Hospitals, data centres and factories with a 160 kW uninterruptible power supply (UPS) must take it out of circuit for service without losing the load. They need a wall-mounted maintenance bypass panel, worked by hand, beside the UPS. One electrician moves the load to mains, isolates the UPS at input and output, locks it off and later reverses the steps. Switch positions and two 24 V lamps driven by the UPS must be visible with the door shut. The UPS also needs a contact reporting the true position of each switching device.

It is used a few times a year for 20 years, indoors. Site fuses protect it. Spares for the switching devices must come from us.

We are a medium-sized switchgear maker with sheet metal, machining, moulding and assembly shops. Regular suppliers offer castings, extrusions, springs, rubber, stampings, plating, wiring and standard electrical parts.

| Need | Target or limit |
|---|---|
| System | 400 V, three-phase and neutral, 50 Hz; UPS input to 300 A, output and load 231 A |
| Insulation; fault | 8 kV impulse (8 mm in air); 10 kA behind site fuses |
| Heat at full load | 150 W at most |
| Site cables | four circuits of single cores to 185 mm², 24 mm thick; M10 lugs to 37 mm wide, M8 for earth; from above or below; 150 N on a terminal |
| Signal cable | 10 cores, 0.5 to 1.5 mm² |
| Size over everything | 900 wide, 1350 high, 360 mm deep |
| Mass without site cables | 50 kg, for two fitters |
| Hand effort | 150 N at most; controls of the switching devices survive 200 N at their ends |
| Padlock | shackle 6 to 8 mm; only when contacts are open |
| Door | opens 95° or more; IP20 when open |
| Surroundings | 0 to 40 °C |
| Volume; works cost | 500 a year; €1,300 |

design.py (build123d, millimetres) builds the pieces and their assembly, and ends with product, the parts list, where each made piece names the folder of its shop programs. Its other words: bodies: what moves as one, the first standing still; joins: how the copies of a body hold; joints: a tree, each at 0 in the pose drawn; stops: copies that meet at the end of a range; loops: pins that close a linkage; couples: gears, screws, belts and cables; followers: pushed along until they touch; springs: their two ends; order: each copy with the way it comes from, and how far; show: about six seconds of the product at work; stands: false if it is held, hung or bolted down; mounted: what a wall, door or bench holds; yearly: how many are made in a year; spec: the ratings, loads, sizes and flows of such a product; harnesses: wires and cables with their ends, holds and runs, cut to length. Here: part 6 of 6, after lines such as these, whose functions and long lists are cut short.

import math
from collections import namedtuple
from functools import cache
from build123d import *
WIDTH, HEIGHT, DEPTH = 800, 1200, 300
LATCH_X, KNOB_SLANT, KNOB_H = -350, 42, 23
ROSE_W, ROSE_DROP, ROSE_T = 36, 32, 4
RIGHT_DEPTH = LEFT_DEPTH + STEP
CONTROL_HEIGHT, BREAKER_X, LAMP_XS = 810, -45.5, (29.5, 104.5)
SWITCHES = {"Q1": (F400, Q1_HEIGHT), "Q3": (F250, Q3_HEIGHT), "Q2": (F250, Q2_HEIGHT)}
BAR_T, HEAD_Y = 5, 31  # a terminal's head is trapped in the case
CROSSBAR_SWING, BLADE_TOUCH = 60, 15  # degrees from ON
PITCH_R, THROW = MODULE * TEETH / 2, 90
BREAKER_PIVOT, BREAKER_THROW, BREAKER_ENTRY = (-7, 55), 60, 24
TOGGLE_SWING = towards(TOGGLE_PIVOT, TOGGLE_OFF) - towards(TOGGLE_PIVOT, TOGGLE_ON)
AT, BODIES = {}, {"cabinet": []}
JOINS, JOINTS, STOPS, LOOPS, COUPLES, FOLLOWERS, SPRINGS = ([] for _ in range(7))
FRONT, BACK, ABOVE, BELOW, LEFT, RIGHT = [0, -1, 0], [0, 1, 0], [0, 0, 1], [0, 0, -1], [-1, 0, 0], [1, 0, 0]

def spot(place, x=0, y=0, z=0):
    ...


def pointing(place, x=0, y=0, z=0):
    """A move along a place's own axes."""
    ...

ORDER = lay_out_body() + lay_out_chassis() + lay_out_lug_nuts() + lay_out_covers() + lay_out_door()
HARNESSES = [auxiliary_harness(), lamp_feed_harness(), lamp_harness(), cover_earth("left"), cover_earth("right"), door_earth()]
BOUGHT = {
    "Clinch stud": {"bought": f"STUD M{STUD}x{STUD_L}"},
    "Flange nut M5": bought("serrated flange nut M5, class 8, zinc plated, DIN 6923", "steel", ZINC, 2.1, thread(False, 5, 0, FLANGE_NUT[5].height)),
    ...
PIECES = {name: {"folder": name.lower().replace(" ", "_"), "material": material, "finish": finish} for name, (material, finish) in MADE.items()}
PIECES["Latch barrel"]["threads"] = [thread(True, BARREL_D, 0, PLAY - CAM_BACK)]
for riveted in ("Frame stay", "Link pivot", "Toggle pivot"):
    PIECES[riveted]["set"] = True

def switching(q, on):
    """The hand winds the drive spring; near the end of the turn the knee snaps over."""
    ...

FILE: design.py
product = {
    "name": "UPS maintenance bypass panel, 400 V, 160 kW",
    "yearly": 500,
    "pieces": {**PIECES, **BOUGHT},
    "bodies": BODIES,
    "joins": JOINS,
    "joints": JOINTS,
    "stops": STOPS,
    "loops": LOOPS,
    "couples": COUPLES,
    "followers": FOLLOWERS,
    "springs": SPRINGS,
    # Mains, 400 V three-phase, to 300 A: mains bars, mains links, Q1, input bars, to the UPS.
    # UPS output, 400 V, 231 A: output bars, Q2, load links, load bars, to the load.
    # Bypass, 400 V, 231 A: mains links, Q3, load links. Neutral and earth are unswitched bars.
    # The site's power cables end on the lug studs, its signal cable on top of the rail terminals X1.
    # Signals, 24 V 10 mA from the UPS: X1:1 to 6, 0.5 mm2 white, to COM and NO of the auxiliary contacts of Q1, Q3 and Q2.
    # Lamps, 24 V 20 mA from the UPS: X1:7 and 8, 0.75 mm2 red, through Q10 (2 A) and the plug X2 to H3 and H2; blue, back to X1:9 and 10.
    # Earth leads, 6 mm2 fine-stranded: from studs on the body to the door and both covers.
    "harnesses": HARNESSES,
    "order": ORDER,
    "show": [
        {"move": {"latch": THROW}, "seconds": 0.5},
        {"move": {"door": 100}, "seconds": 1.2},
        {"move": {"Q10": BREAKER_THROW}, "seconds": 0.3},
        *switching("Q1", on=True), *switching("Q2", on=True),
        {"light": True, "seconds": 0.4},
        *switching("Q3", on=True), *switching("Q2", on=False), *switching("Q1", on=False),
    ],
    "stands": False,
    "mounted": ["Body shell-1"],  # by the site's four anchors through the wall pads
    "spec": {
        "size": [WIDTH, DEPTH + ROSE_T + KNOB_H, HEIGHT],
        "grams": 47100,
        "volts": 400, "amps": 231, "hz": 50, "bil_kv": 8, "watts_lost": 120, "cooling": "AN", "ip": 20,
        "ka": 10,  # conditional: the switches have no trip, and the site's current-limiting fuses or breaker protect the panel
        "work": [*[{"drive": q, "by": "hand", "out": f"{q} toggle", "travel": TOGGLE_SWING} for q in SWITCHES],
                 *[{"drive": f"{q} knee", "by": "spring", "out": f"{q} crossbar", "travel": CROSSBAR_SWING} for q in SWITCHES]],
        "loads": [{"joint": q, "newtons": 200} for q in SWITCHES],
        "mates": [
            ["DIN rail-1", "DIN rail"], ["DIN rail-2", "DIN rail"], ["Lamp breaker-1", "DIN foot"], ["Rail terminal-1", "DIN foot"], ["Lamp socket-1", "DIN foot"],
            ["Lamp body-1", "22 mm device"],
            *[["Right cover-1", "22 mm hole", [x, -RIGHT_DEPTH, CONTROL_HEIGHT], FRONT] for x in LAMP_XS],
            *[[f"Lug stud M{d}-{k + 1}", f"stud M{d}", spot(AT[f"Lug stud M{d}"][k], z=BAR_T), pointing(AT[f"Lug stud M{d}"][k], z=1)]
              for d, copies in ((8, [0]), (10, [0, 4, 5, 6, 7])) for k in copies],
        ],
    },
}
